Subject: Three-phase energy meter for our distribution boards

We build distribution boards for workshops and rented units, and landlords want to bill each tenant for power. We need a three-phase, four-wire energy meter that sits in the row beside the breakers. It takes 3 × 220/380 V and up to 100 A directly, to class 0.5S. It must keep running on any two live wires. The tenant reads and pages through it at the front; the landlord reads it by RS-485 or a pulse output, both isolated from the mains.

The place is four modules, 72 mm wide, on a 35 × 7.5 mm top-hat rail with 1 mm flanges. The front shows through the standard 45 mm panel cut-out. Behind the panel, nothing may stand more than 44 mm from the rail's front face. We have 110 mm along the wires' direction and, with the board's door shut, 70 mm from back to front. Please stay under 400 g, and under 8 W of heat at full current.

Supply comes in at one end and load leaves at the other. Our electricians use copper wires of 0.5 to 25 mm², tighten to 3 N m, and pull-test the largest at 135 N. One person with a screwdriver must be able to take the meter off its rail, with no more than 20 N on the tool. The mains terminals must be shut off and sealed after wiring, with no loose pieces to drop into a live board, and both hands must be free while wiring. Nobody may open the case without breaking a seal.

The front should be IP54 and the rest IP20. The enclosure, and any plastic that holds mains conductors, must be V0.

We expect to take 30,000 a year. It is a mid-priced product: it must look and last like the breakers beside it, but it competes on price. How and where it is made is up to you.

**Design reasoning**

**What the board and the electrician ask for**

Heights below are from the meter's back face; the rail's front face lies at 5 mm. The hard cases are 100 A per phase for hours, 3 N m on every clamp, a 135 N pull on a wire, and a case crowded into four modules.

At 3 N m an M6 screw pulls with about 3 / (0.2 × 0.006) = 2,500 N. That force settles the clamp.

**Four poles running straight through**

All eight terminals at one end would shorten the wiring, but a clamp for 25 mm² is 11.5 mm wide here, and eight take 92 mm of a 72 mm case. So each pole runs from end to end, with a clamp at y = ±37. Inside the 1.7 mm walls there is 68.6 mm, which gives four poles a pitch of 17 mm.

The clamps fill the ends of the case. Current sensors lie between them, the meter board above the sensors, and the display board in the nose.

**Clamps that keep their force out of the plastic**

A screw in a nut held by the base would press the wire on plastic: 2,500 N on a 7 × 9 mm patch is 40 MPa, held for years, and the plastic creeps. Instead, a steel cage surrounds wire and copper link. The screw stands on the link and draws the cage up, so the force closes through screw, link, wire and cage.

The cage travels 8.0 mm. Open, its floor lies flush with the entry's sill. Shut, its dished floor leaves 0.16 mm at the middle, so a 0.5 mm² wire, 0.8 mm thick, is gripped.

The cage is folded from 1.5 mm steel strip, and its ends lap at the top to give 3.0 mm of M6 thread. Shear there is 2,500 / (π × 6 × 3.0 × 0.75) = 59 MPa. The thread runs onto the screw's dog point as the cage comes fully open, so an over-turned screw spins free and cannot jack the case apart. The price is that the whole thread bears only over about the first 5.3 mm of travel. A solid 25 mm² wire, 5.6 mm thick, lies just past that.

Each wire enters through a spout that stands 7 mm out from the end wall. Without it, the narrow throat would be only 1.7 mm long before live metal. The tip of the jointed test finger, a ball of 4 mm radius that widens by 7° on each side, goes 4 × (1 - sin 7°) + (4.3 - 4 × cos 7°) / tan 7° = 6.2 mm into a throat 8.6 mm wide. With the spout the throat is 8.7 mm long, and the tip stops 2.5 mm short of the link. The middle spouts stand 5.8 mm apart, which lets a screwdriver down to the rail latch. The price is two stripping lengths. The largest wires, whose insulation stops at the throat, must be stripped over 18 mm. Thinner ones, whose insulation goes in, must be stripped over only 9 mm, the length of the cage: at 18 mm they would leave live copper within the finger's reach. Both lengths must stand in the wiring instructions.

**Measuring 100 A without a heater**

A 0.25 mΩ shunt burns 100² × 0.00025 = 2.5 W. Three of them with 2 W of electronics exceed the 8 W allowed. A smaller shunt runs cooler, but 0.1 mΩ gives only 0.5 mV at 5 A, and each shunt sits at its own phase's voltage.

I use 2000:1 ring transformers, 22 mm across and 12 mm long, with the link as their single turn. Three side by side take 66 mm and leave no room for the 7 mm neutral link beside them. So they are staggered, at y = -7, 7 and -7. The links also step 3 mm aside: an outer ring centred on its pole would reach x = -36.5, outside the case. Moved, it reaches -33.5.

Each link is tinned copper, 7 × 2.5 mm. At 100 A it loses about 0.85 W (1.75 × 10⁻⁸ × 0.084 / 17.4 × 10⁻⁶ × 100²).

**Staying alive and keeping signals apart**

Diodes from all four wires will feed one isolated supply, so that any two live wires run the meter. This circuit isn't in the model yet. RS-485 and pulse terminals stand at the far end of the meter board, behind a 7 mm strip to be kept free of copper. Their wires leave through small windows into the far pockets, where tall collars wall off the mains screws.

**Holding the rail**

Three fixed hooks reach 2.0 mm behind one flange, and their slope wedges it against the seat. A sliding latch takes the other flange. Moulded spring arms would save a piece, but under constant load they relax, so a steel coil spring drives the latch.

The spring's rate is 80,000 × 0.5⁴ / (8 × 2.9³ × 14) = 1.8 N/mm, and it is fitted 4 mm short. A 45° shoulder on the latch meets the flange 0.7 mm before the latch is home, so the spring presses with about 8.6 N, twice the weight of a 400 g meter. Off the rail, the nose must move 2.5 mm to clear the flange line, at about 12 N.

**Covers, seals and the front**

Loose lids are simple, but they drop into the board. Two hinged covers, one at each end, snap into pivot holes and stay lifted by friction pads on their arms. Shut, they hide the mains screws and the two case screws. A sealing wire passes through a trough in the cover and a hole in the side wall. The small signal screws stay reachable through holes and are not sealed.

A deck closed over the signal terminals would lift the covers to 44.7 mm from the rail and their pivot cheeks to 46.0, and both would foul a panel set at 44 mm. So the deck lies 2 mm lower, and the terminals' heads stand in two openings in it. A cover's rear edge swings 0.2 mm above them.

The front is a separate cap, so the display is assembled outside the case. Its four hooks catch under the housing's deck, out of reach. An unbroken film covers its face, the window pane and the buttons.

**Materials and processes at 30,000 a year**

- Base: PBT-GF30 V0, moulded, stiff and heat-resistant around the clamps. Windows over the hooks let the mould reach them; one slide forms the latch grooves.
- Housing, cap and covers: PC V0, moulded, tough enough for snaps. The housing needs four slides, so every side hole lies in line with one.
- Latch: acetal, which slides well, cored from below. Buttons: PC-ABS V0.
- Cages: sheared, folded, tapped, case-hardened, tempered and zinc-plated. Links: stamped and tinned.
- Pane: die-cut sheet. Film: thermoformed.
- Bought: dog-point screws, transformers, potting resin, display glass, backlight, switches, connectors and tapping screws. The spring is coiled and the boards are assembled to order.

**Order of assembly**

1. Slide each phase's transformer onto its link and pot it. Add cages and screws to every link.
2. Lower the four poles into the base and glue the transformers in their cradles.
3. Slide in the latch, then its spring. The latch must go in first, because the housing's end wall later stops its wings.
4. Screw down the meter board and connect the leads.
5. Snap on the housing and drive the two case screws.
6. Build the cap with buttons, display board, pane and film, and snap it in. Two blades guide it before the pins meet their socket.
7. Pinch the covers' arms and fit them. Calibrate. The covers are sealed after wiring.

**Check against the brief**

- Width 72 mm: met at the nominal size, with nothing to spare, so the moulding tolerance must lie wholly below it.
- 110 mm length: met, 104 mm over the spouts, or 104.5 with the latch drawn out. 70 mm depth with the door shut: met, 63.5 over the film's pillows, or 66.0 from the plate behind the rail. A lifted cover reaches 67.8, but only with the door open.
- Rail: met for 1 mm flanges; hooks hold 2.0 mm and the latch 1.8.
- 45 mm cut-out: met at the nominal size. The nose is 44.93 mm where it passes the panel, so moulding may add only 0.07 mm.
- 44 mm behind the panel: met at the nominal size. The covers stand at 42.7 mm and their pivot cheeks at 44.0, with nothing to spare, so here too the moulding tolerance must lie wholly below.
- Under 400 g: met, 300 g.
- Under 8 W: to be tested. Four links and the electronics make 5.4 W, without the clamps' contact resistance.
- Wires of 0.5 to 25 mm²: met, the clamp's gap runs from 0.16 to 8.15 mm. 3 N m: not shown. Three pitches of thread are few, and on a thick wire the cage's floor bends at about 2,500 × 8.5 / 8 / (9 × 1.5² / 6) = 790 MPa, while plain DC01 yields below 280. Its thickness and hardening must be worked out, then tested.
- 135 N pull: to be tested on the first samples. The wells' outer lips thin from 1.45 mm at the foot to 1.0 at the top, and this is the base's weak spot.
- Release under 20 N: to be measured. The spring takes 13 N at full travel, which leaves 7 N for friction.
- No loose pieces: met, the covers are hinged and 4.2 mm collar bores keep the M6 screws in. Sealed terminals and case: missed. A cover opened for wiring bares a case screw, which needs a seal of its own. The pivot pins can be pushed in through their side holes, which must be closed off. Covers staying up: to be tested.
- IP20: to be tested with the jointed finger. An entry that is empty or holds a thin wire admits its tip, but by the sum above the tip stops 2.5 mm short of live metal, as long as the thin wire is stripped over only 9 mm; a thick wire closes the entry.
- IP54 front: to be tested. The film is unbroken, but the cap's seam has no gasket, and needs one if it leaks.
- V0: met for the moulded enclosure and the mains carriers, provided each grade holds V0 at its thinnest, 0.18 mm on the slopes of the film's pillows. The acetal latch lies outside both. The transformers' shells are ordered to V0 too. The signal terminals' heads fill the openings in the deck, so they must be V0 as well; their order text doesn't ask for it yet.
- Class 0.5S, running on two wires, display and isolated outputs: to be tested, once the circuits are designed.
- Mid price: not costed. Looking and lasting like the breakers: open, until samples are compared with them and life-tested.

design.py (build123d, millimetres) builds the pieces and their assembly, and ends with product, the parts list, where each made piece names the folder of its shop programs. Its other words: bodies: what moves as one, the first standing still; joins: how the copies of a body hold; joints: a tree, each at 0 in the pose drawn; after: joints that move first; holds_by: the pair that keeps a setting, or hand, or load; stops: copies that meet at the end of a range; couples: gears, screws, belts and cables; springs: their two ends; cables: drawn only; order: each copy with the way it comes from, and how far; show: about six seconds of the product at work; limbs: a latch, tab or flap that bends as part of its piece; yearly: how many are made in a year; spec: the ratings, loads, sizes and flows of such a product. Part 1 of 2:

FILE: design.py
"""Three-phase, four-wire energy meter for a DIN rail, 3 x 220/380 V, 100 A."""

from math import copysign, cos, radians, sin, tan

from build123d import *


# Case
WIDTH, LENGTH, HEIGHT = 72, 90, 63
WALL, THIN, DRAFT, PLAY = 1.7, 1.4, 0.5, 0.2
CORNER_R, EDGE_R, SEAM = 0.5, 0.4, 0.3
SHOULDER_Z, LEDGE_Z = 46.6, 40.8  # the pivot cheeks stay within 44 mm of the rail
DECK_Z = 45.2
NOSE, NOSE_Z = 45, 58  # fits the 45 mm panel cut-out of DIN 43880
POLE_PITCH = 17
POLES = [(i - 1.5) * POLE_PITCH for i in range(4)]  # L1, L2, L3, N
SIDES = (-1, 1)
ENTRY_Z, MOUTH, THROAT, FUNNEL = 12.1, (9.6, 11.3, 1.2), (8.6, 8.3, 1), 1.4  # width, height, corner
SPOUT, SPOUT_L = (11.2, 12.8, 1.2), 7  # lengthens the throat, to keep the test finger's tip off live metal
POCKET_Z, POCKET_Y, POCKET_END, DIVIDER = 34.4, 32, 32.4, 1.5
CEILING_Z = POCKET_Z - 1.3
COLLAR_D, COLLAR_H, COLLAR_R = 7.3, 2.9, 0.9
COLLAR_BORE, COLLAR_FOOT = 4.2, 31.8  # passes the 3 mm key, and keeps the screw captive
PANEL_W, PANEL_H, PANEL_Z, PANEL_DEEP, PANEL_RIB = 11, 9, 36.4, 0.4, 1.6
SCREW_Y, MOUTH_R = 37, 0.7
CLAMPS = [(x, j * SCREW_Y) for j in SIDES for x in POLES]
SEAL_Y, SEAL_Z, SEAL_D, SEAL_GROOVE = 35.5, 44, 2, (0.8, 2.4)  # hole and groove for a sealing wire
TUBE_D, TUBE_BORE, TUBE_FLOOR = 7.2, 4.8, 1.5  # for the case screws

# Rail seat, for the 35 x 7.5 top-hat rail of IEC 60715 only
RAIL_W, CHANNEL, SEAT_Z, FLANGE_T = 35, 35.4, 5, 1
HOOK_X, HOOK_W, HOOK_REACH, HOOK_SLOPE = (-26, 0, 26), 10, 2.2, 0.4
RELIEF_Y, RELIEF_Z = 25, 2  # room to tilt the meter onto the rail

# Base
BASE_W, BASE_L, FLOOR_Z = WIDTH - 2 * WALL - SEAM, LENGTH - 2 * WALL - SEAM, 7
BARB_Y, BARB_W, BARB, BARB_WINDOW = 26, 6, 0.75, 2.5
POST_D, POST_Y, POST_CORE, PILOT_D, PILOT_L = 5, 26, 19, 1.8, 7.5
BOARD_POSTS, CASE_POSTS = [(i * POLE_PITCH, -POST_Y) for i in SIDES], [(0, j * POST_Y) for j in SIDES]
POSTS = BOARD_POSTS + CASE_POSTS
RIB_PITCH, CRADLE_PITCH, CRADLE_W = 4, 8, 13
GATE_W, SCAR = 6, 0.5  # the base's gate, and the most that a trimmed gate stands proud

# Rail latch
LATCH_W, LATCH_H, LATCH_OUT, DIMPLE_D, DIMPLE_Z = 14.8, 4.8, 4.5, 0.8, 1.5
LATCH_TRAVEL, WING, WING_Z, GUIDE_W, CORE_X = 3, 1.6, 3, 23, 4.7
WING_END = CHANNEL / 2 + WALL
LATCH_TIP, TIP_Z, LAND_GAP, LATCH_BITE = 15, 2.9, 0.45, 0.7  # the rail holds the latch out by its bite
EYE_D, EYE_Y = 4, 46  # for a screwdriver
SPRING_D, SPRING_WIRE, SPRING_FITTED, SPRING_Y, SPRING_Z = 3.4, 0.5, 18, 39, 3.1
FIN, SPRING_LIP, SPRING_WINDOW = (1.4, 3), 1.8, 6.5

# Pole
LINK_W, LINK_T, LINK_L, LINK_Z = 7, 2.5, 83.8, 16.1
JOG, JOG_Y = 3, (13, 30.5)  # the link steps aside, so that the outer transformer clears the wall
CAGE_T, CAGE_R, CAGE_HALF, DISH_R, DISH_ANGLE = 1.5, 0.8, 4.25, 15, 3
CAGE_L, CAGE_H, LAP_END, LAP_GAP = 9, 11.4, 3.7, 0.05
CAGE_TOP = CAGE_H + 2 * CAGE_T + LAP_GAP
DISH_SIN, DISH_COS = sin(radians(DISH_ANGLE)), cos(radians(DISH_ANGLE))
DISH_RUN = (CAGE_HALF - DISH_R * DISH_SIN - CAGE_R * (1 - DISH_SIN)) / DISH_COS
CAGE_LEG = CAGE_H - DISH_R * (1 - DISH_COS) - DISH_RUN * DISH_SIN - CAGE_R * (1 + DISH_COS)
CAGE_RUNS = [LAP_END + CAGE_HALF - CAGE_R, CAGE_LEG, DISH_RUN, DISH_RUN, CAGE_LEG + CAGE_T + LAP_GAP, 2 * CAGE_HALF]
CAGE_BENDS = [(CAGE_R, 90), (CAGE_R, 90 - DISH_ANGLE), (DISH_R, 2 * DISH_ANGLE), (CAGE_R, 90 - DISH_ANGLE), (CAGE_R, 90)]
CAGE_Z = LINK_Z - DISH_R * (1 - DISH_COS) - (LINK_W / 2 - DISH_R * DISH_SIN) * DISH_SIN / DISH_COS  # shut on the link
WELL_W, WELL_L, WELL_Z = 2 * (CAGE_HALF + CAGE_T + PLAY), CAGE_L + 2 * PLAY, 6.45
WELL_Y, CAGE_TRAVEL = SCREW_Y - WELL_L / 2, CAGE_Z - CAGE_T - WELL_Z
THREAD, PITCH, SCREW_L, KEY, DOG_D, DOG_L = 6, 1, 12, 3, 4, 3  # ISO 4028
CT_D, CT_BORE, CT_L, CT_Z = 22, 9.5, 12, 18.5
CTS = [(x + JOG, y) for x, y in zip(POLES, (-7, 7, -7))]

# Terminal cover
COVER_T, SKIRT_W, SKIRT_H, SKIRT_T = 1.1, 68.4, 5.7, 1.2
GRIP_X, GRIP_Z, GRIP_RIBS, GRIP_PITCH = 26.1, -2.8, 4, 1
GRIP_L, GRIP_W, GRIP_H = 10.8, 0.7, 0.25
TROUGH_R, TROUGH_X, TROUGH_Z, TROUGH_L, TROUGH_W = 9, 30.3, 3.6, 12, 3.6
PIVOT_Y, PIVOT_D, PIVOT_L, CHEEK_R, COVER_OPEN = 24, 1.8, 1.1, 2.4, 92.2
ARM_L, ARM_W, ARM_RIB, SLIT = 8, 1.2, 13, 1.2
PAD_Y, PAD_D, PAD_H = -2.1, 1, 0.4
COVER_FRONT = PIVOT_Y - LENGTH / 2 + GRIP_H  # from the pivot
DETENT_Y, DETENT_Z, DETENT_D, DETENT_H, TONGUE = 41, 42, 2, 0.4, (1.1, 3)
SIDE_HOLES = [(SEAL_Y, SEAL_Z, SEAL_D), (PIVOT_Y, SHOULDER_Z, PIVOT_D + SEAM), (DETENT_Y, DETENT_Z, DETENT_D)]

# Front cap
CAP_L, CAP_CHAMFER, CAP_WALL = 44.6, 1.3, 2.6
LIP_T, LIP_Z = 1.2, 55.5  # the lip that laps the nose's seam
FILM_W, FILM_L, FILM_T, PILLOW_D, PILLOW_H = 68, 41, 0.254, 9, 0.5
FACE_Z = HEIGHT - FILM_T  # floor of the film's recess
PANE, PANE_T = (52, 21), 1.5
ROOF_Z = FACE_Z - PANE_T
CLIP_X, CLIP_Y, CLIP_W, CLIP_Z = 27, 20.55, 5, DECK_Z - THIN - 0.1  # the hooks catch under the deck
PILOT_X, PILOT_Y, PILOT_Z = 33.1, 9, 48  # blades that lead the cap in before its pins meet the socket
BOSS_D, BOSSES = 4.6, [(i * 28.8, j * 15.5) for i in SIDES for j in SIDES]
BUTTON_D, BUTTONS, LAMP = 6.4, [(x, -14) for x in (-12, 0, 12)], (-21, -14)
BUTTON_T, BUTTON_FLOAT = 1, 0.4

# Electronics
BOARD_T, BOARD_HOLE = 1.6, 2.4
METER_W, METER_L, METER_Z = 66, 59.6, 35.3  # Z: the upper face
DISPLAY_W, DISPLAY_L, DISPLAY_Z = 64, 38, 55
LCD_W, LCD_L, LCD_T, LCD_Y, LCD_PINS = 52, 24, 2.8, 6, 20
WINDOW, WINDOW_Y = (49, 18), 7.2
BACKLIGHT_T, PIN_PITCH, PIN, HEADER = 2, 2.54, 0.64, (-28.6, 1.5)
LCD_LEGS = [((i - (LCD_PINS - 1) / 2) * PIN_PITCH, LCD_Y - (LCD_L + PIN_PITCH) / 2) for i in range(LCD_PINS)]
BACKLIGHT_LEGS = [(LCD_W / 2 - 1.5, LCD_Y + j * PIN_PITCH / 2) for j in SIDES]
HEADER_LEGS = [(HEADER[0] + i * PIN_PITCH / 2, HEADER[1] + j * PIN_PITCH) for j in range(2, -3, -1) for i in SIDES]
SWITCH_H, SWITCH_TRAVEL = 7, 0.25
PORTS, PORT_Y, PORT_PITCH = (-POLE_PITCH, POLE_PITCH), 25.9, 5.08  # RS-485 and pulse terminals, each astride a divider
PORT_WIRES = [x + i * PORT_PITCH / 2 for x in PORTS for i in SIDES]
PORT_WINDOW, PORT_Z, PORT_SCREW_D = (2.8, 3.4), 38.9, 3.8
TAP_Y, TAP_PADS, TAP_NOTCH = -28.6, [(x, -24.5) for x in POLES], 2.4  # the voltage leads rise through notches in the board's edge
CT_PINS, CT_NOTCH, CT_NOTCH_W = [(-23, -2 + 2 * k) for k in range(6)], (-30.5, 10.4), 3.6  # and so do the transformers' leads, to their plug
LEAD_Z, PLUG_H = 30.3, 6

UP = (Align.CENTER, Align.CENTER, Align.MIN)
DOWN = (Align.CENTER, Align.CENTER, Align.MAX)


def housing_hollow():
    """The drafted room inside the housing, in three steps."""
    steps = ((LENGTH - 2 * WALL, CEILING_Z), (2 * (POCKET_Y - 1.6), DECK_Z - THIN), (NOSE - 2 * THIN, NOSE_Z))
    with BuildPart() as hollow:
        for length, top in steps:
            with BuildSketch():
                Rectangle(WIDTH - 2 * WALL, length)
            extrude(amount=top, taper=DRAFT)
    return hollow.part


def gate_pocket():
    """Room inside the housing's far wall for the scar of the base's gate, open toward the rail."""
    with BuildPart() as pocket:
        with BuildSketch(Plane.XY.offset(FLOOR_Z)):
            with Locations((0, BASE_L / 2)):
                Rectangle(GATE_W + 2 * SCAR, 2 * SCAR)
        extrude(amount=-FLOOR_Z, taper=-DRAFT)
    return pocket.part


def make_housing():
    end, pocket_w = LENGTH / 2, POLE_PITCH - DIVIDER
    pockets = [(max(x - pocket_w / 2, -POCKET_END), min(x + pocket_w / 2, POCKET_END)) for x in POLES]
    with BuildPart() as housing:
        Box(WIDTH, LENGTH, SHOULDER_Z, align=UP)
        fillet(housing.edges().filter_by(Axis.Z), CORNER_R)
        fillet(housing.edges().group_by(Axis.Z)[-1], EDGE_R)
        with BuildSketch(Plane.YZ):  # cheeks for the covers' pivots
            with Locations((0, SHOULDER_Z)):
                SlotCenterToCenter(2 * PIVOT_Y, 2 * CHEEK_R)
        extrude(amount=WIDTH / 2, both=True)
        with BuildSketch(Plane.XY.offset(DECK_Z)):
            Rectangle(SKIRT_W + SEAM, LENGTH + 2)
        extrude(amount=5, taper=-DRAFT, mode=Mode.SUBTRACT)
        with BuildSketch(Plane.YZ):  # foot of the nose
            with Locations((0, DECK_Z)):
                Trapezoid(NOSE, NOSE_Z - DECK_Z, 90 - DRAFT, align=(Align.CENTER, Align.MIN))
        extrude(amount=WIDTH / 2, both=True)
        add(housing_hollow(), mode=Mode.SUBTRACT)

        # The latch end; the far end is its mirror image
        with BuildSketch(Plane.XY.offset(LEDGE_Z)):  # ledge under the cover's skirt
            with Locations((0, -POCKET_Y + (LEDGE_Z - POCKET_Z) * tan(radians(DRAFT)))):
                Rectangle(SKIRT_W + SEAM - 2 * (DECK_Z - LEDGE_Z) * tan(radians(DRAFT)), 15, align=(Align.CENTER, Align.MAX))
        extrude(amount=DECK_Z - LEDGE_Z, taper=-DRAFT, mode=Mode.SUBTRACT)
        for left, right in pockets:
            with BuildSketch(Plane.XY.offset(POCKET_Z)):
                with Locations((left, -POCKET_Y)):
                    Rectangle(right - left, 15, align=(Align.MIN, Align.MAX))
            extrude(amount=LEDGE_Z - POCKET_Z, taper=-DRAFT, mode=Mode.SUBTRACT)
            for deep, wider, lower in ((0, 0.5, FUNNEL), (FUNNEL, -0.1, 0)):  # bevelled sill
                with BuildSketch(Plane.XZ.offset(end - deep)):
                    with Locations(((left + right) / 2, LEDGE_Z)):
                        Rectangle(right - left + wider, LEDGE_Z - POCKET_Z + lower, align=(Align.CENTER, Align.MAX))
            loft(mode=Mode.SUBTRACT)
        with Locations(*[Location((x, -POCKET_Y, PANEL_Z), (-DRAFT, 0, 0)) for x in POLES]):  # sunk panel with a rib, behind each collar
            Wedge(PANEL_W, PANEL_DEEP, PANEL_H, PANEL_DEEP, PANEL_DEEP, PANEL_W - PANEL_DEEP, PANEL_H, align=(Align.CENTER, Align.MIN, Align.MIN), mode=Mode.SUBTRACT)
        with Locations(*[(x, -POCKET_Y + PANEL_DEEP, POCKET_Z) for x in POLES]):
            Cone(PANEL_RIB / 2 + 0.06, PANEL_RIB / 2 - 0.06, DECK_Z - POCKET_Z, align=UP)
        with Locations(*[(x, -SCREW_Y, POCKET_Z) for x in POLES]):
            Cylinder(COLLAR_D / 2, COLLAR_H, align=UP)
        fillet(housing.edges().filter_by(GeomType.CIRCLE).filter_by_position(Axis.Z, POCKET_Z + COLLAR_H - 0.01, POCKET_Z + COLLAR_H + 0.01), COLLAR_R)
        with Locations(*[(x, -SCREW_Y, COLLAR_FOOT) for x in POLES]):
            Cylinder(COLLAR_D / 2, CEILING_Z - COLLAR_FOOT, align=UP)
        with BuildSketch(Plane.XZ.offset(end - 0.1)):  # spouts
            with Locations(*[(x, ENTRY_Z) for x in POLES]):
                RectangleRounded(*SPOUT)
        extrude(amount=SPOUT_L + 0.1, taper=DRAFT)
        for x in POLES:  # wire entries
            for deep, size in ((0, MOUTH), (FUNNEL, THROAT), (SPOUT_L + 2 * WALL, THROAT)):
                with BuildSketch(Plane.XZ.offset(end + SPOUT_L - deep)):
                    with Locations((x, ENTRY_Z)):
                        RectangleRounded(*size)
            loft(ruled=True, mode=Mode.SUBTRACT)
        fillet([edge for face in housing.faces().group_by(Axis.Y)[0] for wire in face.inner_wires() for edge in wire.edges()], MOUTH_R)
        with BuildSketch(Plane.XY.offset(CEILING_Z)):  # fingers that hold the links down
            with Locations(*[(x, -WELL_Y + WALL / 2) for x in POLES]):
                Rectangle(LINK_W, THIN + 0.1)
        extrude(amount=LINK_Z + LINK_T - CEILING_Z, taper=DRAFT)
        with BuildSketch(Plane.XY.offset(CEILING_Z)):  # ribs that stop the links' ends
            with Locations(*[(x + i * LINK_W / 3, -LINK_L / 2) for x in POLES for i in SIDES]):
                Rectangle(THIN, WALL, align=(Align.CENTER, Align.MAX))
        extrude(amount=LINK_Z + 0.5 - CEILING_Z, taper=DRAFT)
        with BuildSketch(Plane.XY.offset(DECK_Z - THIN)):  # tube for a case screw, which the sealed cover hides
            with Locations(CASE_POSTS[0]):
                Circle(TUBE_D / 2)
                Rectangle(TUBE_D - 2, POCKET_Y - POST_Y - 1, align=(Align.CENTER, Align.MAX))
        extrude(amount=METER_Z - DECK_Z + THIN, taper=DRAFT)
        with Locations((*CASE_POSTS[0], METER_Z + TUBE_FLOOR)):
            Cone(TUBE_BORE / 2 - 0.1, TUBE_BORE / 2, DECK_Z - METER_Z - TUBE_FLOOR, align=UP, mode=Mode.SUBTRACT)
            Cylinder(BOARD_HOLE / 2, TUBE_FLOOR, align=DOWN, mode=Mode.SUBTRACT)
        with BuildSketch(*[Plane.YZ.offset(i * (WIDTH - WALL) / 2) for i in SIDES]):  # holes and windows in the side walls
            for y, z, d in SIDE_HOLES:
                with Locations((-y, z)):
                    Circle(d / 2)
            with Locations((-BARB_Y, SEAT_Z - SEAM + BARB_WINDOW / 2)):
                Rectangle(BARB_W + 2 * PLAY, BARB_WINDOW)
        extrude(amount=1.5, both=True, mode=Mode.SUBTRACT)
        with Locations(*[(i * WIDTH / 2, -SEAL_Y, SEAL_Z - SEAL_GROOVE[1] / 2) for i in SIDES]):  # the sealing wire comes back up inside the width
            Box(2 * SEAL_GROOVE[0], SEAL_GROOVE[1], 5, align=UP, mode=Mode.SUBTRACT)
        with Locations(*[(i * SKIRT_W / 2, PAD_Y - PIVOT_Y, SHOULDER_Z - PAD_D / 2) for i in SIDES]):  # the pads of a shut cover rest in these grooves
            Box(2 * PAD_H + PLAY, PAD_D, 2 * CHEEK_R, align=UP, mode=Mode.SUBTRACT)
        split(bisect_by=Plane.XZ)
        mirror(about=Plane.XZ)

        with BuildSketch(Plane.XY.offset(POCKET_Z)):  # tall collars wall the mains screws off from the signal wires
            with Locations(*[(x, SCREW_Y) for x in POLES]):
                Circle(COLLAR_D / 2 + 0.05)
                Rectangle(PANEL_RIB + 0.4, SCREW_Y - POCKET_Y + 1, align=(Align.CENTER, Align.MAX))
        extrude(amount=LEDGE_Z - POCKET_Z, taper=DRAFT)
        with Locations(*[(x, y, COLLAR_FOOT) for x, y in CLAMPS]):
            Cone(COLLAR_BORE / 2, COLLAR_BORE / 2 + 0.25, LEDGE_Z - COLLAR_FOOT, align=UP, mode=Mode.SUBTRACT)
        with BuildSketch(Plane.XY.offset(LIP_Z)):  # rebate for the cap's lip
            Rectangle(WIDTH - 2 * (CAP_WALL - LIP_T) + PLAY, CAP_L - 2 * (CAP_WALL - LIP_T) + PLAY)
        extrude(amount=NOSE_Z - LIP_Z, taper=-DRAFT, mode=Mode.SUBTRACT)
        with Locations((PILOT_X + 0.5, -PILOT_Y, LIP_Z)):  # a rib that stops a cap turned the wrong way round
            Box(THIN, THIN, 2.5, align=DOWN)
        with BuildSketch(Plane.YZ):  # rail channel and tilting room
            with Locations((0, SEAT_Z)):
                Rectangle(CHANNEL, 2 * SEAT_Z, align=(Align.CENTER, Align.MAX))
            add(hook_profile(), mode=Mode.SUBTRACT)
            Polygon((RELIEF_Y, 0), (end, 0), (end, RELIEF_Z), align=None)
        extrude(amount=WIDTH / 2, both=True, mode=Mode.SUBTRACT)
        add(gate_pocket(), mode=Mode.SUBTRACT)
        with BuildSketch(Plane.XZ.offset(end)):  # notch for the latch
            Rectangle(LATCH_W + SEAM, 2 * SEAT_Z)
        extrude(amount=-2 * WALL, mode=Mode.SUBTRACT)
        with Locations(*[(x, POCKET_Y - 1, PORT_Z) for x in PORT_WIRES]):  # signal wires
            Box(PORT_WINDOW[0], 3, PORT_WINDOW[1], mode=Mode.SUBTRACT)
        with Locations(*[(x, PORT_Y - 0.1, DECK_Z) for x in PORTS]):  # the signal terminals' heads stand in the deck
            Box(2 * (PORT_PITCH + PLAY), 7, 2 * THIN, align=DOWN, mode=Mode.SUBTRACT)
    return housing.part


def hook_profile():
    """The fixed hook, whose slope wedges the rail's flange against the seat."""
    root, tip = CHANNEL / 2, CHANNEL / 2 - HOOK_REACH
    with BuildSketch() as hook:
        Polygon((tip, 1), (tip + 0.5, 0), (root, 0), *[(y, SEAT_Z - FLANGE_T + HOOK_SLOPE * (y - RAIL_W / 2)) for y in (root, tip)], align=None)
    return hook.sketch


def latch_grooves(length):
    """The room for the latch's wings, drafted toward the end wall. The latch is guided by its flanks; the wings' edges, one with the gate's scar, run free."""
    with BuildPart() as grooves:
        with BuildSketch(Plane.XZ.offset(WING_END)):
            with Locations(*[(i * (LATCH_W + WING + SCAR) / 2, (WING_Z + LATCH_H) / 2) for i in SIDES]):
                Rectangle(WING + SCAR + 2 * PLAY, LATCH_H - WING_Z + 2 * PLAY)
        extrude(amount=length, taper=-DRAFT)
    return grooves.part

def make_base():
    well_l, latch_l = BASE_L / 2 - WELL_Y, BASE_L / 2 - CHANNEL / 2
    with BuildPart() as base:
        with Locations((0, 0, SEAT_Z)):
            Box(BASE_W, BASE_L, FLOOR_Z - SEAT_Z, align=UP)
        with BuildSketch(Plane.XY.offset(FLOOR_Z)):  # wells, with ribs that guide the cages
            with Locations((0, -BASE_L / 2)):
                Rectangle(BASE_W, well_l + WALL, align=(Align.CENTER, Align.MIN))
            with Locations(*[(x, -SCREW_Y) for x in POLES]):
                Rectangle(WELL_W, WELL_L, mode=Mode.SUBTRACT)
            with Locations(*[(x + (POLE_PITCH + i * RIB_PITCH) / 2, -SCREW_Y) for x in POLES[:3] for i in SIDES]):
                Rectangle(2, CAGE_L - 3.6, mode=Mode.SUBTRACT)
        extrude(amount=CEILING_Z - FLOOR_Z, taper=DRAFT)
        with Locations(*[(x, -SCREW_Y, WELL_Z) for x in POLES]):  # an open cage lies flush with the entry's sill
            Box(WELL_W, WELL_L, FLOOR_Z - WELL_Z, align=UP, mode=Mode.SUBTRACT)
        with BuildSketch(Plane.XY.offset(WELL_Z + CAGE_T)):  # slots for the wires
            with Locations(*[(x, -BASE_L / 2) for x in POLES]):
                Rectangle(THROAT[0], 2 * WALL + 1)
        extrude(amount=CEILING_Z, taper=-DRAFT, mode=Mode.SUBTRACT)
        with BuildSketch(Plane.XY.offset(LINK_Z)):  # slots for the links
            with Locations(*[(x, -WELL_Y + WALL / 2) for x in POLES]):
                Rectangle(LINK_W + PLAY, 2 * WALL)
        extrude(amount=CEILING_Z - LINK_Z, taper=-DRAFT, mode=Mode.SUBTRACT)
        with BuildSketch(Plane.XZ.offset(BARB_Y)):  # barbs that snap into the housing
            Polygon((BASE_W / 2, SEAT_Z), (BASE_W / 2 + BARB, SEAT_Z), (BASE_W / 2 + BARB, SEAT_Z + 0.5), (BASE_W / 2, FLOOR_Z), align=None)
            mirror(about=Plane.YZ)
        extrude(amount=BARB_W / 2, both=True)
        with BuildSketch(Plane.XY.offset(SEAT_Z)):  # edge of the rail channel
            with Locations((0, -CHANNEL / 2)):
                Rectangle(BASE_W, WALL, align=(Align.CENTER, Align.MAX))
        extrude(amount=-SEAT_Z, taper=DRAFT)
        with BuildSketch(Plane.XY.offset(SEAT_Z)):  # skirt, which lengthens the seam under the cages
            with Locations((0, -BASE_L / 2)):
                Rectangle(BASE_W, THIN, align=(Align.CENTER, Align.MIN))
        extrude(amount=RELIEF_Z - SEAT_Z, taper=DRAFT)
        split(bisect_by=Plane.XZ)
        mirror(about=Plane.XZ)

        with BuildSketch(Plane.XY.offset(FLOOR_Z)):  # posts for the meter board and the case screws, tied to the wells
            with Locations(*POSTS):
                Circle(POST_D / 2 + 0.25)
        extrude(amount=METER_Z - BOARD_T - FLOOR_Z, taper=DRAFT)
        with BuildSketch(Plane.XY.offset(FLOOR_Z)):
            with Locations(*[(x, y + copysign(3.6, y)) for x, y in POSTS]):
                Rectangle(WALL, 3.4)
        extrude(amount=CEILING_Z - FLOOR_Z, taper=DRAFT)
        with Locations(*[(x, y, METER_Z - BOARD_T) for x, y in POSTS]):
            Cylinder(PILOT_D / 2, PILOT_L, align=DOWN, mode=Mode.SUBTRACT)
        with Locations(*[(x, y, SEAT_Z) for x, y in POSTS]):
            Cone(1.5, 1.2, POST_CORE, align=UP, mode=Mode.SUBTRACT)
        with BuildSketch(Plane.YZ):  # rail hooks, each under a window
            add(hook_profile())
            with Locations((CHANNEL / 2, 0)):
                Rectangle(0.5, SEAT_Z - FLANGE_T, align=Align.MIN)
        hook = extrude(amount=HOOK_W / 2, both=True, mode=Mode.PRIVATE)
        with Locations(*[(x, 0, 0) for x in HOOK_X]):
            add(hook)
            with Locations((0, CHANNEL / 2, SEAT_Z)):
                Box(HOOK_W, HOOK_REACH, FLOOR_Z, align=(Align.CENTER, Align.MAX, Align.MIN), mode=Mode.SUBTRACT)
        with BuildSketch(Plane.XY.offset(SEAT_Z)):  # latch guides
            with Locations((0, -BASE_L / 2)):
                Rectangle(GUIDE_W, latch_l - 1, align=(Align.CENTER, Align.MIN))
        extrude(amount=1.2 - SEAT_Z, taper=DRAFT)
        with BuildSketch(Plane.XY.offset(SEAT_Z)):
            with Locations((0, -BASE_L / 2 - 1)):
                Rectangle(LATCH_W + 2 * PLAY, latch_l + 2, align=(Align.CENTER, Align.MIN))
        extrude(amount=-SEAT_Z, taper=-DRAFT, mode=Mode.SUBTRACT)
        add(latch_grooves(latch_l), mode=Mode.SUBTRACT)
        with BuildSketch(Plane.XY.offset(SEAT_Z)):  # fin that seats the latch's spring
            with Locations((0, -SPRING_Y)):
                Rectangle(*FIN, align=(Align.CENTER, Align.MAX))
        extrude(amount=SPRING_Z - SPRING_D / 2 + 0.1 - SEAT_Z, taper=DRAFT)
        with BuildSketch(Plane.XY.offset(FLOOR_Z)):  # cradles for the current transformers
            with Locations(*[(x, y + j * CRADLE_PITCH / 2) for x, y in CTS for j in SIDES]):
                Rectangle(CRADLE_W, THIN)
        extrude(amount=5, taper=DRAFT)
        with Locations(*[Location((x, y, CT_Z), (90, 0, 0)) for x, y in CTS]):
            Cylinder(CT_D / 2 + 0.05, CT_L, mode=Mode.SUBTRACT)
    return base.part


def make_latch():
    outer, tip, seat = -LENGTH / 2 - LATCH_OUT, -LATCH_TIP, SPRING_FITTED - SPRING_Y
    wing_l = LENGTH / 2 - WALL - LATCH_TRAVEL - WING_END
    bite, flange = LATCH_BITE - RAIL_W / 2, SEAT_Z - FLANGE_T
    with BuildPart() as latch:
        with BuildSketch(Plane.XY.offset(LATCH_H)):
            with Locations((0, outer)):
                Rectangle(LATCH_W, tip - outer, align=(Align.CENTER, Align.MIN))
        extrude(amount=-LATCH_H, taper=DRAFT)
        fillet(latch.edges().filter_by_position(Axis.Y, outer - 1, outer + 1), 0.4)
        with Locations((0, outer - DIMPLE_D + 0.15, DIMPLE_Z)):
            Sphere(DIMPLE_D, mode=Mode.SUBTRACT)
        with BuildSketch(Plane.YZ):  # nose: a 45 degree shoulder that clamps the flange, a land behind it, and a lead-in
            Polygon((bite + flange - LATCH_H, LATCH_H), (bite + LAND_GAP, flange - LAND_GAP), (tip - 0.6, flange - LAND_GAP), (tip, TIP_Z + 0.4), (tip, LATCH_H), align=None)
            Polygon((-CHANNEL / 2 - 0.4, 0), (tip, 0), (tip, TIP_Z), align=None)
        extrude(amount=LATCH_W, both=True, mode=Mode.SUBTRACT)
        with Locations((0, -WING_END - wing_l / 2, WING_Z)):  # wings
            Box(LATCH_W + 2 * WING, wing_l, LATCH_H - WING_Z, align=UP)
        with BuildSketch(Plane.XY.offset(SPRING_Z - SPRING_D / 2 - 0.1)):  # spring pocket
            with Locations((0, seat)):
                Rectangle(SPRING_D + 2 * PLAY, SPRING_FITTED + FIN[1] + SEAM, align=(Align.CENTER, Align.MAX))
        extrude(amount=LATCH_H, taper=-DRAFT, mode=Mode.SUBTRACT)
        with BuildSketch():  # the eye, a window through which the squeezed spring goes in, and a slit that passes the base's fin
            with Locations((0, -EYE_Y)):
                Circle(EYE_D / 2)
            with Locations((0, seat - SPRING_LIP)):
                Rectangle(SPRING_D + PLAY, SPRING_WINDOW, align=(Align.CENTER, Align.MAX))
            with Locations((0, seat - 0.1)):
                Rectangle(FIN[0] + 2 * PLAY, tip - seat + 1, align=(Align.CENTER, Align.MIN))
        extrude(amount=LATCH_H, taper=-DRAFT, mode=Mode.SUBTRACT)
        with BuildSketch():  # cored from below
            with Locations(*[(i * CORE_X, outer + WALL) for i in SIDES]):
                Rectangle(2.4, -WING_END - outer - WALL, align=(Align.CENTER, Align.MIN))
        extrude(amount=LATCH_H - WALL, taper=DRAFT, mode=Mode.SUBTRACT)
    return latch.part


def make_latch_spring():
    with BuildPart() as spring:
        Cylinder(SPRING_D / 2, SPRING_FITTED, align=UP)
        Cylinder(SPRING_D / 2 - SPRING_WIRE, SPRING_FITTED, align=UP, mode=Mode.SUBTRACT)
    return spring.part


def make_cover():
    """Built about its pivot, with the plate's underside on z = 0."""
    with BuildPart() as cover:
        with Locations((0, COVER_FRONT, 0)):
            Box(WIDTH, -COVER_FRONT - ARM_L, COVER_T, align=(Align.CENTER, Align.MIN, Align.MIN))
            Box(SKIRT_W, COVER_T - COVER_FRONT, COVER_T, align=(Align.CENTER, Align.MIN, Align.MIN))
        fillet(cover.edges().filter_by(Axis.X).group_by(Axis.Y)[-1].sort_by(Axis.Z)[-1], COVER_T - 0.1)
        fillet(cover.edges().filter_by(Axis.Z).group_by(Axis.Y)[0], CORNER_R)
        fillet(cover.edges().group_by(Axis.Z)[-1].filter_by(lambda e: abs(e.center().X) > SKIRT_W / 2 + 1 or e.center().Y < COVER_FRONT + 0.1), EDGE_R)
        with BuildSketch(*[Plane.YZ.offset(i * (SKIRT_W - ARM_W) / 2) for i in SIDES]):  # ribbed arms with the pivot pins
            with Locations((-ARM_RIB / 2, 0)):
                SlotCenterToCenter(ARM_RIB, 2 * COVER_T)
        extrude(amount=ARM_W / 2, both=True)
        with GridLocations(SKIRT_W, 1, 2, 1):
            Cylinder(PIVOT_D / 2, 2 * PIVOT_L, rotation=(0, 90, 0))
        chamfer(cover.edges().filter_by(GeomType.CIRCLE).filter_by(lambda e: abs(e.radius - PIVOT_D / 2) < 0.01 and abs(e.center().X) > SKIRT_W / 2 + 0.5), 0.2)
        with BuildSketch(*[Plane(origin=(i * SKIRT_W / 2, PAD_Y, 0), z_dir=(i, 0, 0)) for i in SIDES]):  # lifted, it stays: the arms press these pads on the cheeks
            Circle(PAD_D / 2)
        extrude(amount=PAD_H, taper=30)
        with BuildSketch():  # slits let the arms spring in, notches pass the sealing wire, and holes reach the signal screws
            with Locations(*[(i * WIDTH / 2, PIVOT_Y - SEAL_Y) for i in SIDES]):
                Rectangle(2 * SEAL_GROOVE[0], SEAL_GROOVE[1])
            with GridLocations(SKIRT_W - 2 * ARM_W - SLIT, 1, 2, 1):
                Rectangle(SLIT, 2 * ARM_L)
            with Locations(*[(-x, PIVOT_Y - PORT_Y) for x in PORT_WIRES]):
                Circle(PORT_SCREW_D / 2)
        extrude(amount=COVER_T, mode=Mode.SUBTRACT)
        with BuildSketch():  # skirt, and the springy tongues that carry the detents
            with Locations((0, COVER_FRONT)):
                Rectangle(SKIRT_W, SKIRT_T, align=(Align.CENTER, Align.MIN))
            with Locations(*[(i * (SKIRT_W - TONGUE[0]) / 2, PIVOT_Y - DETENT_Y) for i in SIDES]):
                Rectangle(*TONGUE)
        extrude(amount=-SKIRT_H, taper=DRAFT)
        with BuildSketch(Plane.XZ.offset(DETENT_Y - PIVOT_Y)):  # detents
            with Locations((SKIRT_W / 2 - 0.1, DETENT_Z - SHOULDER_Z)):
                Polygon((0, -0.95), (DETENT_H + 0.1, 0), (0, 0.95), align=None)
            mirror(about=Plane.YZ)
        extrude(amount=0.6, both=True)
        with BuildSketch(Plane.XZ.offset(-COVER_FRONT - 0.05)):  # grips
            with Locations(*[(i * GRIP_X, GRIP_Z) for i in SIDES]):
                with GridLocations(1, GRIP_PITCH, 1, GRIP_RIBS):
                    SlotOverall(GRIP_L, GRIP_W)
        extrude(amount=GRIP_H + 0.05, taper=35)
        for i in SIDES:
            add(trough(i, COVER_T))
            add(trough(i, 0), mode=Mode.SUBTRACT)
    return cover.part


def trough(side, wall):
    """The curved channel of the sealing wire, grown by a wall."""
    with BuildPart() as channel:
        with BuildSketch(Plane.XY.offset(COVER_T)):
            with Locations((side * (POCKET_END - TROUGH_L / 2 - PLAY / 2), PIVOT_Y - SEAL_Y)):
                Rectangle(TROUGH_L, TROUGH_W + 2 * wall)
        extrude(amount=-TROUGH_R, taper=DRAFT)
        with Locations(Location((side * TROUGH_X, 0, TROUGH_Z), (90, 0, 0))):
            Cylinder(TROUGH_R - COVER_T + wall, LENGTH, mode=Mode.INTERSECT)
    return channel.part


def make_front_cap():
    with BuildPart() as cap:
        with BuildSketch(Plane.XY.offset(NOSE_Z)) as outline:
            Rectangle(WIDTH, CAP_L)
            chamfer(outline.vertices(), CAP_CHAMFER)
        extrude(amount=HEIGHT - NOSE_Z, taper=DRAFT)
        # What follows lies on the face or inside
        with BuildSketch(Plane.XY.offset(NOSE_Z)):
            RectangleRounded(WIDTH - 2 * (CAP_WALL - LIP_T), CAP_L - 2 * (CAP_WALL - LIP_T), 1)
        extrude(amount=LIP_Z + PLAY - NOSE_Z, taper=DRAFT)
        with BuildSketch(Plane.XY.offset(LIP_Z)):
            RectangleRounded(WIDTH - 2 * CAP_WALL, CAP_L - 2 * CAP_WALL, 0.5)
        extrude(amount=ROOF_Z - LIP_Z, taper=DRAFT, mode=Mode.SUBTRACT)
        with BuildSketch(Plane.XY.offset(ROOF_Z)):  # ledge under the pane
            with Locations((0, CAP_L / 2 - 1)):
                Rectangle(PANE[0] + 2 * THIN, CAP_L / 2 - 1 - WINDOW_Y + PANE[1] / 2 + THIN, align=(Align.CENTER, Align.MAX))
        extrude(amount=-1)
        with BuildSketch(Plane.XY.offset(ROOF_Z)):
            with Locations((0, WINDOW_Y)):
                RectangleRounded(PANE[0] + PLAY, PANE[1] + PLAY, 1)
        extrude(amount=2, mode=Mode.SUBTRACT)
        with BuildSketch(Plane.XY.offset(FACE_Z)):
            RectangleRounded(FILM_W + 2 * PLAY, FILM_L + 2 * PLAY, PLAY)
        extrude(amount=1, mode=Mode.SUBTRACT)
        with Locations(*[(x, y, FACE_Z) for x, y in BUTTONS]):  # room for the film's pillows to sink
            Cylinder(PILLOW_D / 2, PILLOW_H, align=DOWN, mode=Mode.SUBTRACT)
        with BuildSketch(Plane.XY.offset(ROOF_Z)):
            with Locations((0, WINDOW_Y)):
                RectangleRounded(*WINDOW, 1)
            with Locations(*BUTTONS):
                Circle(BUTTON_D / 2 + PLAY)
            with Locations(LAMP):
                Circle(1.5)
        extrude(amount=2, both=True, mode=Mode.SUBTRACT)
        with BuildSketch(Plane.XY.offset(ROOF_Z)):
            with Locations(*BOSSES):
                Circle(BOSS_D / 2)
        extrude(amount=DISPLAY_Z - ROOF_Z, taper=2 * DRAFT)
        with Locations(*[(x, y, DISPLAY_Z) for x, y in BOSSES]):
            Cone(PILOT_D / 2 + 0.05, PILOT_D / 2 - 0.1, ROOF_Z - DISPLAY_Z, align=UP, mode=Mode.SUBTRACT)
        with BuildSketch(Plane.XY.offset(ROOF_Z)):  # snap hooks
            with GridLocations(2 * CLIP_X, 2 * CLIP_Y - THIN, 2, 2):
                Rectangle(CLIP_W + 0.4, THIN)
        extrude(amount=CLIP_Z - 2 - ROOF_Z, taper=DRAFT)
        for i in SIDES:
            with BuildSketch(Plane.YZ.offset(i * CLIP_X)):
                Polygon((CLIP_Y - 0.3, CLIP_Z - 2), (CLIP_Y + BARB, CLIP_Z - 0.4), (CLIP_Y + BARB, CLIP_Z), (CLIP_Y - 0.3, CLIP_Z), align=None)
                mirror(about=Plane.YZ)
            extrude(amount=CLIP_W / 2, both=True)
        with BuildSketch(Plane.XY.offset(ROOF_Z)):  # pilot blades
            with Locations(*[(i * PILOT_X, PILOT_Y) for i in SIDES]):
                Rectangle(THIN, CLIP_W)
        extrude(amount=PILOT_Z - ROOF_Z, taper=DRAFT)
        chamfer(cap.edges().filter_by(Axis.Y).filter_by(lambda e: abs(e.center().Z - PILOT_Z) < 0.01 and abs(e.center().X) > PILOT_X), 0.7)
    return cap.part


def make_window_pane():
    with BuildPart() as pane:
        with BuildSketch():
            RectangleRounded(*PANE, 1)
        extrude(amount=PANE_T)
    return pane.part


def make_window_film():
    """Unbroken, so that it seals the face; a pillow is embossed over each button."""
    with BuildPart() as film:
        Box(FILM_W, FILM_L, FILM_T, align=UP)
        for z, mode in ((FILM_T, Mode.ADD), (0, Mode.SUBTRACT)):
            with Locations(*[(x, y, z) for x, y in BUTTONS]):
                Cone(PILLOW_D / 2 + PILLOW_H, PILLOW_D / 2, PILLOW_H, align=UP, mode=mode)
    return film.part


def make_button():
    """Its origin is where it rests on the switch."""
    flange_z = ROOF_Z - BUTTON_FLOAT - 1 - DISPLAY_Z - SWITCH_H
    with BuildPart() as button:
        with Locations((0, 0, flange_z)):
            Cylinder(BUTTON_D / 2 + 1, 1, align=UP)
            Cone(BUTTON_D / 2, BUTTON_D / 2 - 0.05, BUTTON_T - flange_z, align=UP)
        fillet(button.edges().sort_by(Axis.Z)[-1], 0.4)
        Cylinder(1.95, -flange_z, align=DOWN, mode=Mode.SUBTRACT)
    return button.part


def link_edge(side):
    """One long edge of the link; the other is the same, a width further on."""
    half = [(0, LINK_L / 2), (0, JOG_Y[1]), (JOG, JOG_Y[0])]
    return [(x + side * LINK_W / 2, j * y) for j in SIDES for x, y in half[::-j]]


def make_link():
    # The clamping faces are smooth, without serrations
    with BuildPart() as link:
        with BuildSketch():
            Polygon(*link_edge(1), *link_edge(-1)[::-1], align=None)
        extrude(amount=LINK_T)
    return link.part


def make_cage():
    """One strip folded into a box with a dished floor; the thread runs through both of its lapped ends."""
    start = (LAP_END, CAGE_H + CAGE_T / 2)
    with BuildPart() as cage:
        with BuildLine(Plane.XZ):
            line = PolarLine(start, CAGE_RUNS[0], 180)
            for (radius, angle), run in zip(CAGE_BENDS, CAGE_RUNS[1:]):
                arc = JernArc(line @ 1, line % 1, radius + CAGE_T / 2, angle)
                line = Line(arc @ 1, arc @ 1 + (arc % 1) * run)
        with BuildSketch(Plane.YZ.offset(start[0])):
            with Locations((0, start[1])):
                Rectangle(CAGE_L, CAGE_T)
        sweep()
        with Locations((0, 0, CAGE_H - 1)):
            Cylinder(THREAD / 2, CAGE_TOP, align=UP, mode=Mode.SUBTRACT)
    return cage.part


def bare_board(width, length, holes, notches=()):
    with BuildPart() as board:
        with BuildSketch():
            RectangleRounded(width, length, 1)
            for d, places in holes:
                with Locations(*places):
                    Circle(d / 2, mode=Mode.SUBTRACT)
            for d, end, mouth in notches:
                SlotArc(Edge.make_line(end, mouth), d, mode=Mode.SUBTRACT)
        extrude(amount=BOARD_T)
    return board.part


NOTCHES = [*[(TAP_NOTCH, (x, TAP_Y), (x, -METER_L)) for x in POLES], (CT_NOTCH_W, CT_NOTCH, (-METER_W, CT_NOTCH[1]))]


def make_meter_board():
    return bare_board(METER_W, METER_L, [(BOARD_HOLE, POSTS), (1, HEADER_LEGS), (1.3, [(x, PORT_Y) for x in PORT_WIRES]), (1.2, TAP_PADS)], NOTCHES)


def make_display_board():
    return bare_board(DISPLAY_W, DISPLAY_L, [(BOARD_HOLE, BOSSES), (1, HEADER_LEGS), (0.9, LCD_LEGS + BACKLIGHT_LEGS)])


# Bought parts
def make_terminal_screw():
    """As the cage comes fully open its thread runs out onto the dog point, so that the screw cannot force the case apart."""
    with BuildPart() as screw:
        Cylinder(THREAD / 2, SCREW_L - DOG_L, align=DOWN)
        chamfer(screw.edges().sort_by(Axis.Z)[0], 0.4)
        Cylinder(DOG_D / 2, SCREW_L, align=DOWN)
        with BuildSketch():
            RegularPolygon(KEY / 2, 6, major_radius=False)
        extrude(amount=-3.5, mode=Mode.SUBTRACT)
    return screw.part


def make_current_transformer():
    with BuildPart() as ring:
        Cylinder(CT_D / 2, CT_L, rotation=(90, 0, 0))
        fillet(ring.edges().filter_by(GeomType.CIRCLE), 0.8)
        Cylinder(CT_BORE / 2, CT_L, rotation=(90, 0, 0), mode=Mode.SUBTRACT)
    return ring.part


def make_potting():
    """Resin that fills a transformer's bore round its link, and so fixes it there. It stays elastic, and lets the ring settle in its cradle."""
    with BuildPart() as potting:
        Cylinder(CT_BORE / 2, CT_L, rotation=(90, 0, 0))
        with Locations((0, 0, LINK_Z - CT_Z)):
            Box(LINK_W, CT_L, LINK_T, align=UP, mode=Mode.SUBTRACT)
    return potting.part


def make_lcd():
    with BuildPart() as lcd:
        with Locations((0, LCD_Y, 0)):
            Box(LCD_W, LCD_L, LCD_T, align=UP)
        with Locations(*[(x, y, 1.3) for x, y in LCD_LEGS]):
            Box(0.6, 0.3, BACKLIGHT_T + 4.4, align=DOWN)
            Box(0.6, 2, 1.3, align=(Align.CENTER, Align.MIN, Align.MAX))
    return lcd.part


def make_backlight():
    with BuildPart() as backlight:
        with Locations((0, LCD_Y, 0)):
            Box(LCD_W, LCD_L - 2, BACKLIGHT_T, align=UP)
        with Locations(*BACKLIGHT_LEGS):
            Box(0.5, 0.5, 3, align=DOWN)
    return backlight.part

def make_switch():
    with BuildPart() as switch:
        Box(6, 6, 3.5, align=UP)
        with GridLocations(7.4, 4.5, 2, 2):
            Box(1.6, 0.7, 0.3, align=UP)
        with Locations((0, 0, 2.2)):
            Cylinder(1.85, 2, align=UP, mode=Mode.SUBTRACT)
    return switch.part


def make_switch_plunger():
    with BuildPart() as plunger:
        with Locations((0, 0, SWITCH_H)):
            Cylinder(1.75, SWITCH_H - 2.2 - SWITCH_TRAVEL, align=DOWN)
    return plunger.part


def make_header():
    with BuildPart() as header:
        with Locations(HEADER):
            Box(2 * PIN_PITCH, 5 * PIN_PITCH, PIN_PITCH, align=DOWN)
        with Locations(*[(x, y, 3) for x, y in HEADER_LEGS]):
            Box(PIN, PIN, 18.5, align=DOWN)
    return header.part


def make_socket():
    with BuildPart() as socket:
        with Locations(HEADER):
            Box(5, 5 * PIN_PITCH, 8.5, align=UP)
        with Locations(*HEADER_LEGS):
            Box(0.25, 0.6, 3, align=DOWN)
            with Locations((0, 0, 2)):
                Box(PIN, PIN, 6.5, align=UP, mode=Mode.SUBTRACT)
    return socket.part


def make_signal_terminal():
    with BuildPart() as block:
        with BuildSketch(Plane.YZ):
            Polygon((-3.6, 0), (4, 0), (4, 6.4), (2.6, 10), (-3.2, 10), (-3.6, 6.4), align=None)
        extrude(amount=PORT_PITCH, both=True)
        with GridLocations(PORT_PITCH, 1, 2, 1):
            Cylinder(0.5, 3.8, align=DOWN)
            with Locations((0, 1, 3.6)):
                Box(2.8, 6, 3.2, mode=Mode.SUBTRACT)
            with Locations((0, 0, 8.2)):
                Cylinder(1.9, 2, align=UP, mode=Mode.SUBTRACT)
                Box(3.6, 0.6, 1.6, mode=Mode.SUBTRACT)
    return block.part


def make_tapping_screw(length):
    with BuildPart() as screw:
        Cylinder(2.1, 1.8, align=UP)
        fillet(screw.edges().sort_by(Axis.Z)[-1], 0.7)
        Cylinder(1.1, length - 1.8, align=DOWN)
        with Locations((0, 0, 1.8 - length)):
            Cone(0.2, 1.1, 1.8, align=DOWN)
    return screw.part


SPRING_FOOT = (0, -SPRING_Y, SPRING_Z)

if __name__ == "__main__":
    cover, link, cage, screw, ring = make_cover(), make_link(), make_cage(), make_terminal_screw(), make_current_transformer()
    button, switch, plunger, terminal, tapping = make_button(), make_switch(), make_switch_plunger(), make_signal_terminal(), make_tapping_screw(6.5)
    case_screw, potting = make_tapping_screw(9.5), make_potting()
    assembly = Compound(children=[
        Location() * make_base(),  # Base-1
        Location() * make_housing(),  # Housing-1
        Location() * make_front_cap(),  # Front cap-1
        Location((0, WINDOW_Y, ROOF_Z)) * make_window_pane(),  # Window pane-1
        Location((0, 0, FACE_Z)) * make_window_film(),  # Window film-1
        Location((0, -PIVOT_Y, SHOULDER_Z)) * cover,  # Terminal cover-1
        Location((0, PIVOT_Y, SHOULDER_Z), (0, 0, 180)) * cover,  # Terminal cover-2
        Location() * make_latch(),  # Rail latch-1
        Location(SPRING_FOOT, (-90, 0, 0)) * make_latch_spring(),  # Latch spring-1
        *[Location((x, 0, LINK_Z)) * link for x in POLES],  # Copper link
        *[Location((x, y, CAGE_Z)) * cage for x, y in CLAMPS],  # Cage
        *[Location((x, y, LINK_Z + LINK_T + SCREW_L)) * screw for x, y in CLAMPS],  # Terminal screw
        *[Location((x, y, CT_Z)) * ring for x, y in CTS],  # Current transformer
        *[Location((x, y, CT_Z)) * potting for x, y in CTS],  # Potting
        Location((0, 0, METER_Z - BOARD_T)) * make_meter_board(),  # Meter board-1
        Location((0, 0, METER_Z)) * make_socket(),  # Pin socket-1
        *[Location((x, PORT_Y, METER_Z)) * terminal for x in PORTS],  # Signal terminal
        Location((0, 0, DISPLAY_Z - BOARD_T)) * make_display_board(),  # Display board-1
        Location((0, 0, DISPLAY_Z - BOARD_T)) * make_header(),  # Pin header-1
        Location((0, 0, DISPLAY_Z)) * make_backlight(),  # Backlight-1
        Location((0, 0, DISPLAY_Z + BACKLIGHT_T)) * make_lcd(),  # LCD-1
        *[Location((x, y, DISPLAY_Z)) * switch for x, y in BUTTONS],  # Switch
        *[Location((x, y, DISPLAY_Z)) * plunger for x, y in BUTTONS],  # Switch plunger
        *[Location((x, y, DISPLAY_Z + SWITCH_H)) * button for x, y in BUTTONS],  # Button
        *[Location((x, y, METER_Z)) * tapping for x, y in BOARD_POSTS],  # Board screw
        *[Location((x, y, DISPLAY_Z - BOARD_T), (180, 0, 0)) * tapping for x, y in BOSSES],  # Board screw
        *[Location((x, y, METER_Z + TUBE_FLOOR)) * case_screw for x, y in CASE_POSTS],  # Case screw
    ])


def pole(n):
    """Assembly steps of one pole: the transformer is potted on its link, then cages and screws follow."""
    steps = [{"put": [f"Copper link-{n}"]}]
    if n <= len(CTS):
        along = [[0, 0, LINK_Z + LINK_T / 2 - CT_Z], [0, JOG_Y[0] - CTS[n - 1][1], 0], [-JOG, JOG_Y[1] - JOG_Y[0], 0], [0, 20, 0]]
        steps += [{"put": [f"Current transformer-{n}"], "path": along}, {"put": [f"Potting-{n}"], "in_place": "poured"}]
    for k, side in ((n, -1), (n + 4, 1)):
        steps += [{"put": [f"Cage-{k}"], "from": [0, side, 0], "travel": 15}, {"put": [f"Terminal screw-{k}"], "from": [0, 0, 1], "travel": 15}]
    return [{"group": f"pole {n}", "steps": steps}, {"put": [f"@pole {n}"], "from": [0, 0, 1], "travel": 35}]


def copies(name, first, last):
    return [f"{name}-{n}" for n in range(first, last + 1)]


def sprung(n, share):
    """A cover's tongues and arms, bent in by this share of their range."""
    return {f"{limb} {n}{side}": share * bend for limb, bend in (("detent", TONGUE_BEND), ("arm", ARM_BEND)) for side in "ab"}


def lead(colour, d, *points):
    return {"d": d, "finish": f"{colour} plastic", "through": [["case", at, way] for at, way in points]}


def voltage_lead(colour, x, y):
    """From a link, up through its notch, and in a loop to its pad."""
    return lead(colour, 1.6, ([x, TAP_Y, LINK_Z + LINK_T], RISING), ([x, TAP_Y, METER_Z], RISING), ([x, (TAP_Y + y) / 2, METER_Z + 2.5], [0, 1, 0]), ([x, y, METER_Z], FALLING))


def transformer_lead(k):
    """From the top of a transformer, along under the meter board, up through the notch, and to its pole of the plug."""
    (x, y), (pin_x, pin_y) = CTS[k // 2], CT_PINS[k]
    notch = [CT_NOTCH[0] + 1 - 1.1 * (k // 2), CT_NOTCH[1] + 0.55 * SIDES[k % 2]]
    start = [x, y + SIDES[k % 2], CT_Z + CT_D / 2]
    run = [(x + notch[0]) / 2, (start[1] + notch[1]) / 2, LEAD_Z]
    return lead(("red", "white")[k % 2], 1, (start, [-1, 0, 1]), (run, [notch[0] - x, notch[1] - y, 0]), ([*notch, METER_Z], RISING),
                ([pin_x - 1, notch[1], METER_Z + PLUG_H + 3], [1, -1, 0]), ([pin_x, pin_y, METER_Z + PLUG_H], FALLING))


TACTILE = "tactile switch 6 x 6 x 7, surface mount, 1.6 N"
RISING, FALLING = [0, 0, 1], [0, 0, -1]
OPEN, TONGUE_BEND, ARM_BEND, ARM_PINCH = 360 * CAGE_TRAVEL / PITCH, 4, 2.5, 7
COVER_SIDES = [(n, i, side) for n in (1, 2) for i, side in zip(SIDES, "ab")]

product = {
    "name": "Three-phase DIN-rail energy meter",
    "yearly": 30000,
    "pieces": {
        "Base": {"folder": "base", "material": "PBT-GF30 V0", "finish": "#6c6f76 plastic"},
        "Housing": {"folder": "housing", "material": "PC V0", "finish": "#caced1 plastic"},
        "Front cap": {"folder": "front_cap", "material": "PC V0", "finish": "#c1c4c9 plastic"},
        "Button": {"folder": "button", "material": "PC-ABS V0", "finish": "#caced1 plastic"},
        "Window pane": {"folder": "window_pane", "material": "PC V0", "finish": "clear"},
        "Window film": {"folder": "window_film", "material": "PC V0", "finish": "clear"},
        "Terminal cover": {"folder": "terminal_cover", "material": "PC V0", "finish": "#cccfd6 plastic"},
        "Rail latch": {"folder": "rail_latch", "material": "acetal (POM)", "finish": "#edeee9 plastic"},
        "Latch spring": {"folder": "latch_spring", "material": "spring steel", "finish": "steel"},
        "Copper link": {"folder": "copper_link", "material": "copper", "finish": "tin"},
        "Cage": {"folder": "cage", "material": "steel DC01", "finish": "zinc steel",
                 "threads": [{"male": False, "d": THREAD, "pitch": PITCH, "from": [0, 0, CAGE_H], "to": [0, 0, CAGE_TOP]}]},
        "Terminal screw": {"bought": f"set screw with dog point, ISO 4028 M{THREAD}x{SCREW_L}", "material": "steel", "finish": "zinc steel", "grams": 1.7,
                           "threads": [{"male": True, "d": THREAD, "pitch": PITCH, "from": [0, 0, 0], "to": [0, 0, DOG_L - SCREW_L]}]},
        "Meter board": {"folder": "meter_board", "material": "FR4", "finish": "green"},
        "Display board": {"folder": "display_board", "material": "FR4", "finish": "green"},
        "Current transformer": {"bought": "current transformer 100 A, 2000:1, ring 22 x 9.5 x 12 with leads, shell UL 94 V0", "finish": "black plastic", "grams": 13},
        "Potting": {"bought": "two-part polyurethane potting resin, elastic, non-slump, UL 94 V0", "material": "polyurethane resin", "finish": "black plastic", "grams": 0.9},
        "LCD": {"bought": "segment LCD glass made to order, 8 digits, 20 pins at 2.54, 52 x 24", "material": "glass", "finish": "grey glass", "grams": 9},
        "Backlight": {"bought": "LED backlight panel 52 x 22, white, 3 V 20 mA", "finish": "white plastic", "grams": 4},
        "Switch": {"bought": TACTILE, "material": "pa6", "finish": "black plastic", "grams": 0.25},
        "Switch plunger": {"bought": TACTILE, "material": "pom", "finish": "grey plastic", "grams": 0.06},
        "Pin header": {"bought": "stacking pin header 2x5, 2.54 mm pitch, 13 mm pins", "finish": "black plastic", "grams": 0.9},
        "Pin socket": {"bought": "socket strip 2x5 for 0.64 square pins at 2.54", "finish": "black plastic", "grams": 0.4},
        "Signal terminal": {"bought": "terminal block, 2 poles, pcb 5.08 mm, 2.5 mm2, 300 V, 10 A", "finish": "green plastic", "grams": 1.8},
        "Board screw": {"bought": "TAPPING 2.2x6.5"},
        "Case screw": {"bought": "TAPPING 2.2x9.5"},
    },
    "bodies": {
        "case": ["Base-1", "Housing-1"],
        "latch": ["Rail latch-1"],
        **{f"cover {n}": [f"Terminal cover-{n}"] for n in (1, 2)},
        **{f"screw {n}": [f"Terminal screw-{n}"] for n in range(1, 9)},
        **{f"cage {n}": [f"Cage-{n}"] for n in range(1, 9)},
        **{f"button {n}": [f"Button-{n}", f"Switch plunger-{n}"] for n in (1, 2, 3)},  # a button only rests on its plunger
    },
    "joins": [
        ["Housing-1", "Base-1", "snap"], ["Front cap-1", "Housing-1", "snap"], ["Window film-1", "Front cap-1", "glue"], ["Window pane-1", "Front cap-1", "glue"],
        *[[cover, "Housing-1", "snap"] for cover in copies("Terminal cover", 1, 2)],  # by the pivot pins
        *[[f"Potting-{n}", f"{part}-{n}", "glue"] for n in (1, 2, 3) for part in ("Copper link", "Current transformer")],  # the resin bonds to both
        *[[ring, "Base-1", "glue"] for ring in copies("Current transformer", 1, 3)],
        *[[part, "Meter board-1", "solder"] for part in ["Pin socket-1", *copies("Signal terminal", 1, 2)]],
        *[[part, "Display board-1", "solder"] for part in ["Pin header-1", "Backlight-1", "LCD-1", *copies("Switch", 1, 3)]],
    ],
    "joints": [
        {"name": "latch", "type": "slide", "on": "case", "moves": "latch", "at": [0, -30, WING_Z], "axis": [0, -1, 0], "range": [0, LATCH_TRAVEL]},
        # The detents hold a cover shut; its pads, sprung against the cheeks, hold it open
        *[{"name": f"cover {n}", "type": "hinge", "on": "case", "moves": f"cover {n}", "at": [0, j * PIVOT_Y, SHOULDER_Z], "axis": [j, 0, 0],
           "range": [0, COVER_OPEN], "after": sprung(n, 1), "holds_by": [f"Terminal cover-{n}", "Housing-1"]} for n, j in enumerate(SIDES, 1)],
        *[{"name": f"screw {n}", "type": "hinge", "on": "case", "moves": f"screw {n}", "at": [x, y, CEILING_Z], "axis": [0, 0, 1], "range": [0, OPEN]} for n, (x, y) in enumerate(CLAMPS, 1)],
        *[{"name": f"cage {n}", "type": "slide", "on": "case", "moves": f"cage {n}", "at": [x, y, CAGE_Z], "axis": [0, 0, 1], "range": [-CAGE_TRAVEL, 0]} for n, (x, y) in enumerate(CLAMPS, 1)],
        *[{"name": f"button {n}", "type": "slide", "on": "case", "moves": f"button {n}", "at": [x, y, ROOF_Z], "axis": [0, 0, -1], "range": [0, SWITCH_TRAVEL],
           "holds_by": [f"Switch plunger-{n}", f"Switch-{n}"]} for n, (x, y) in enumerate(BUTTONS, 1)],
    ],
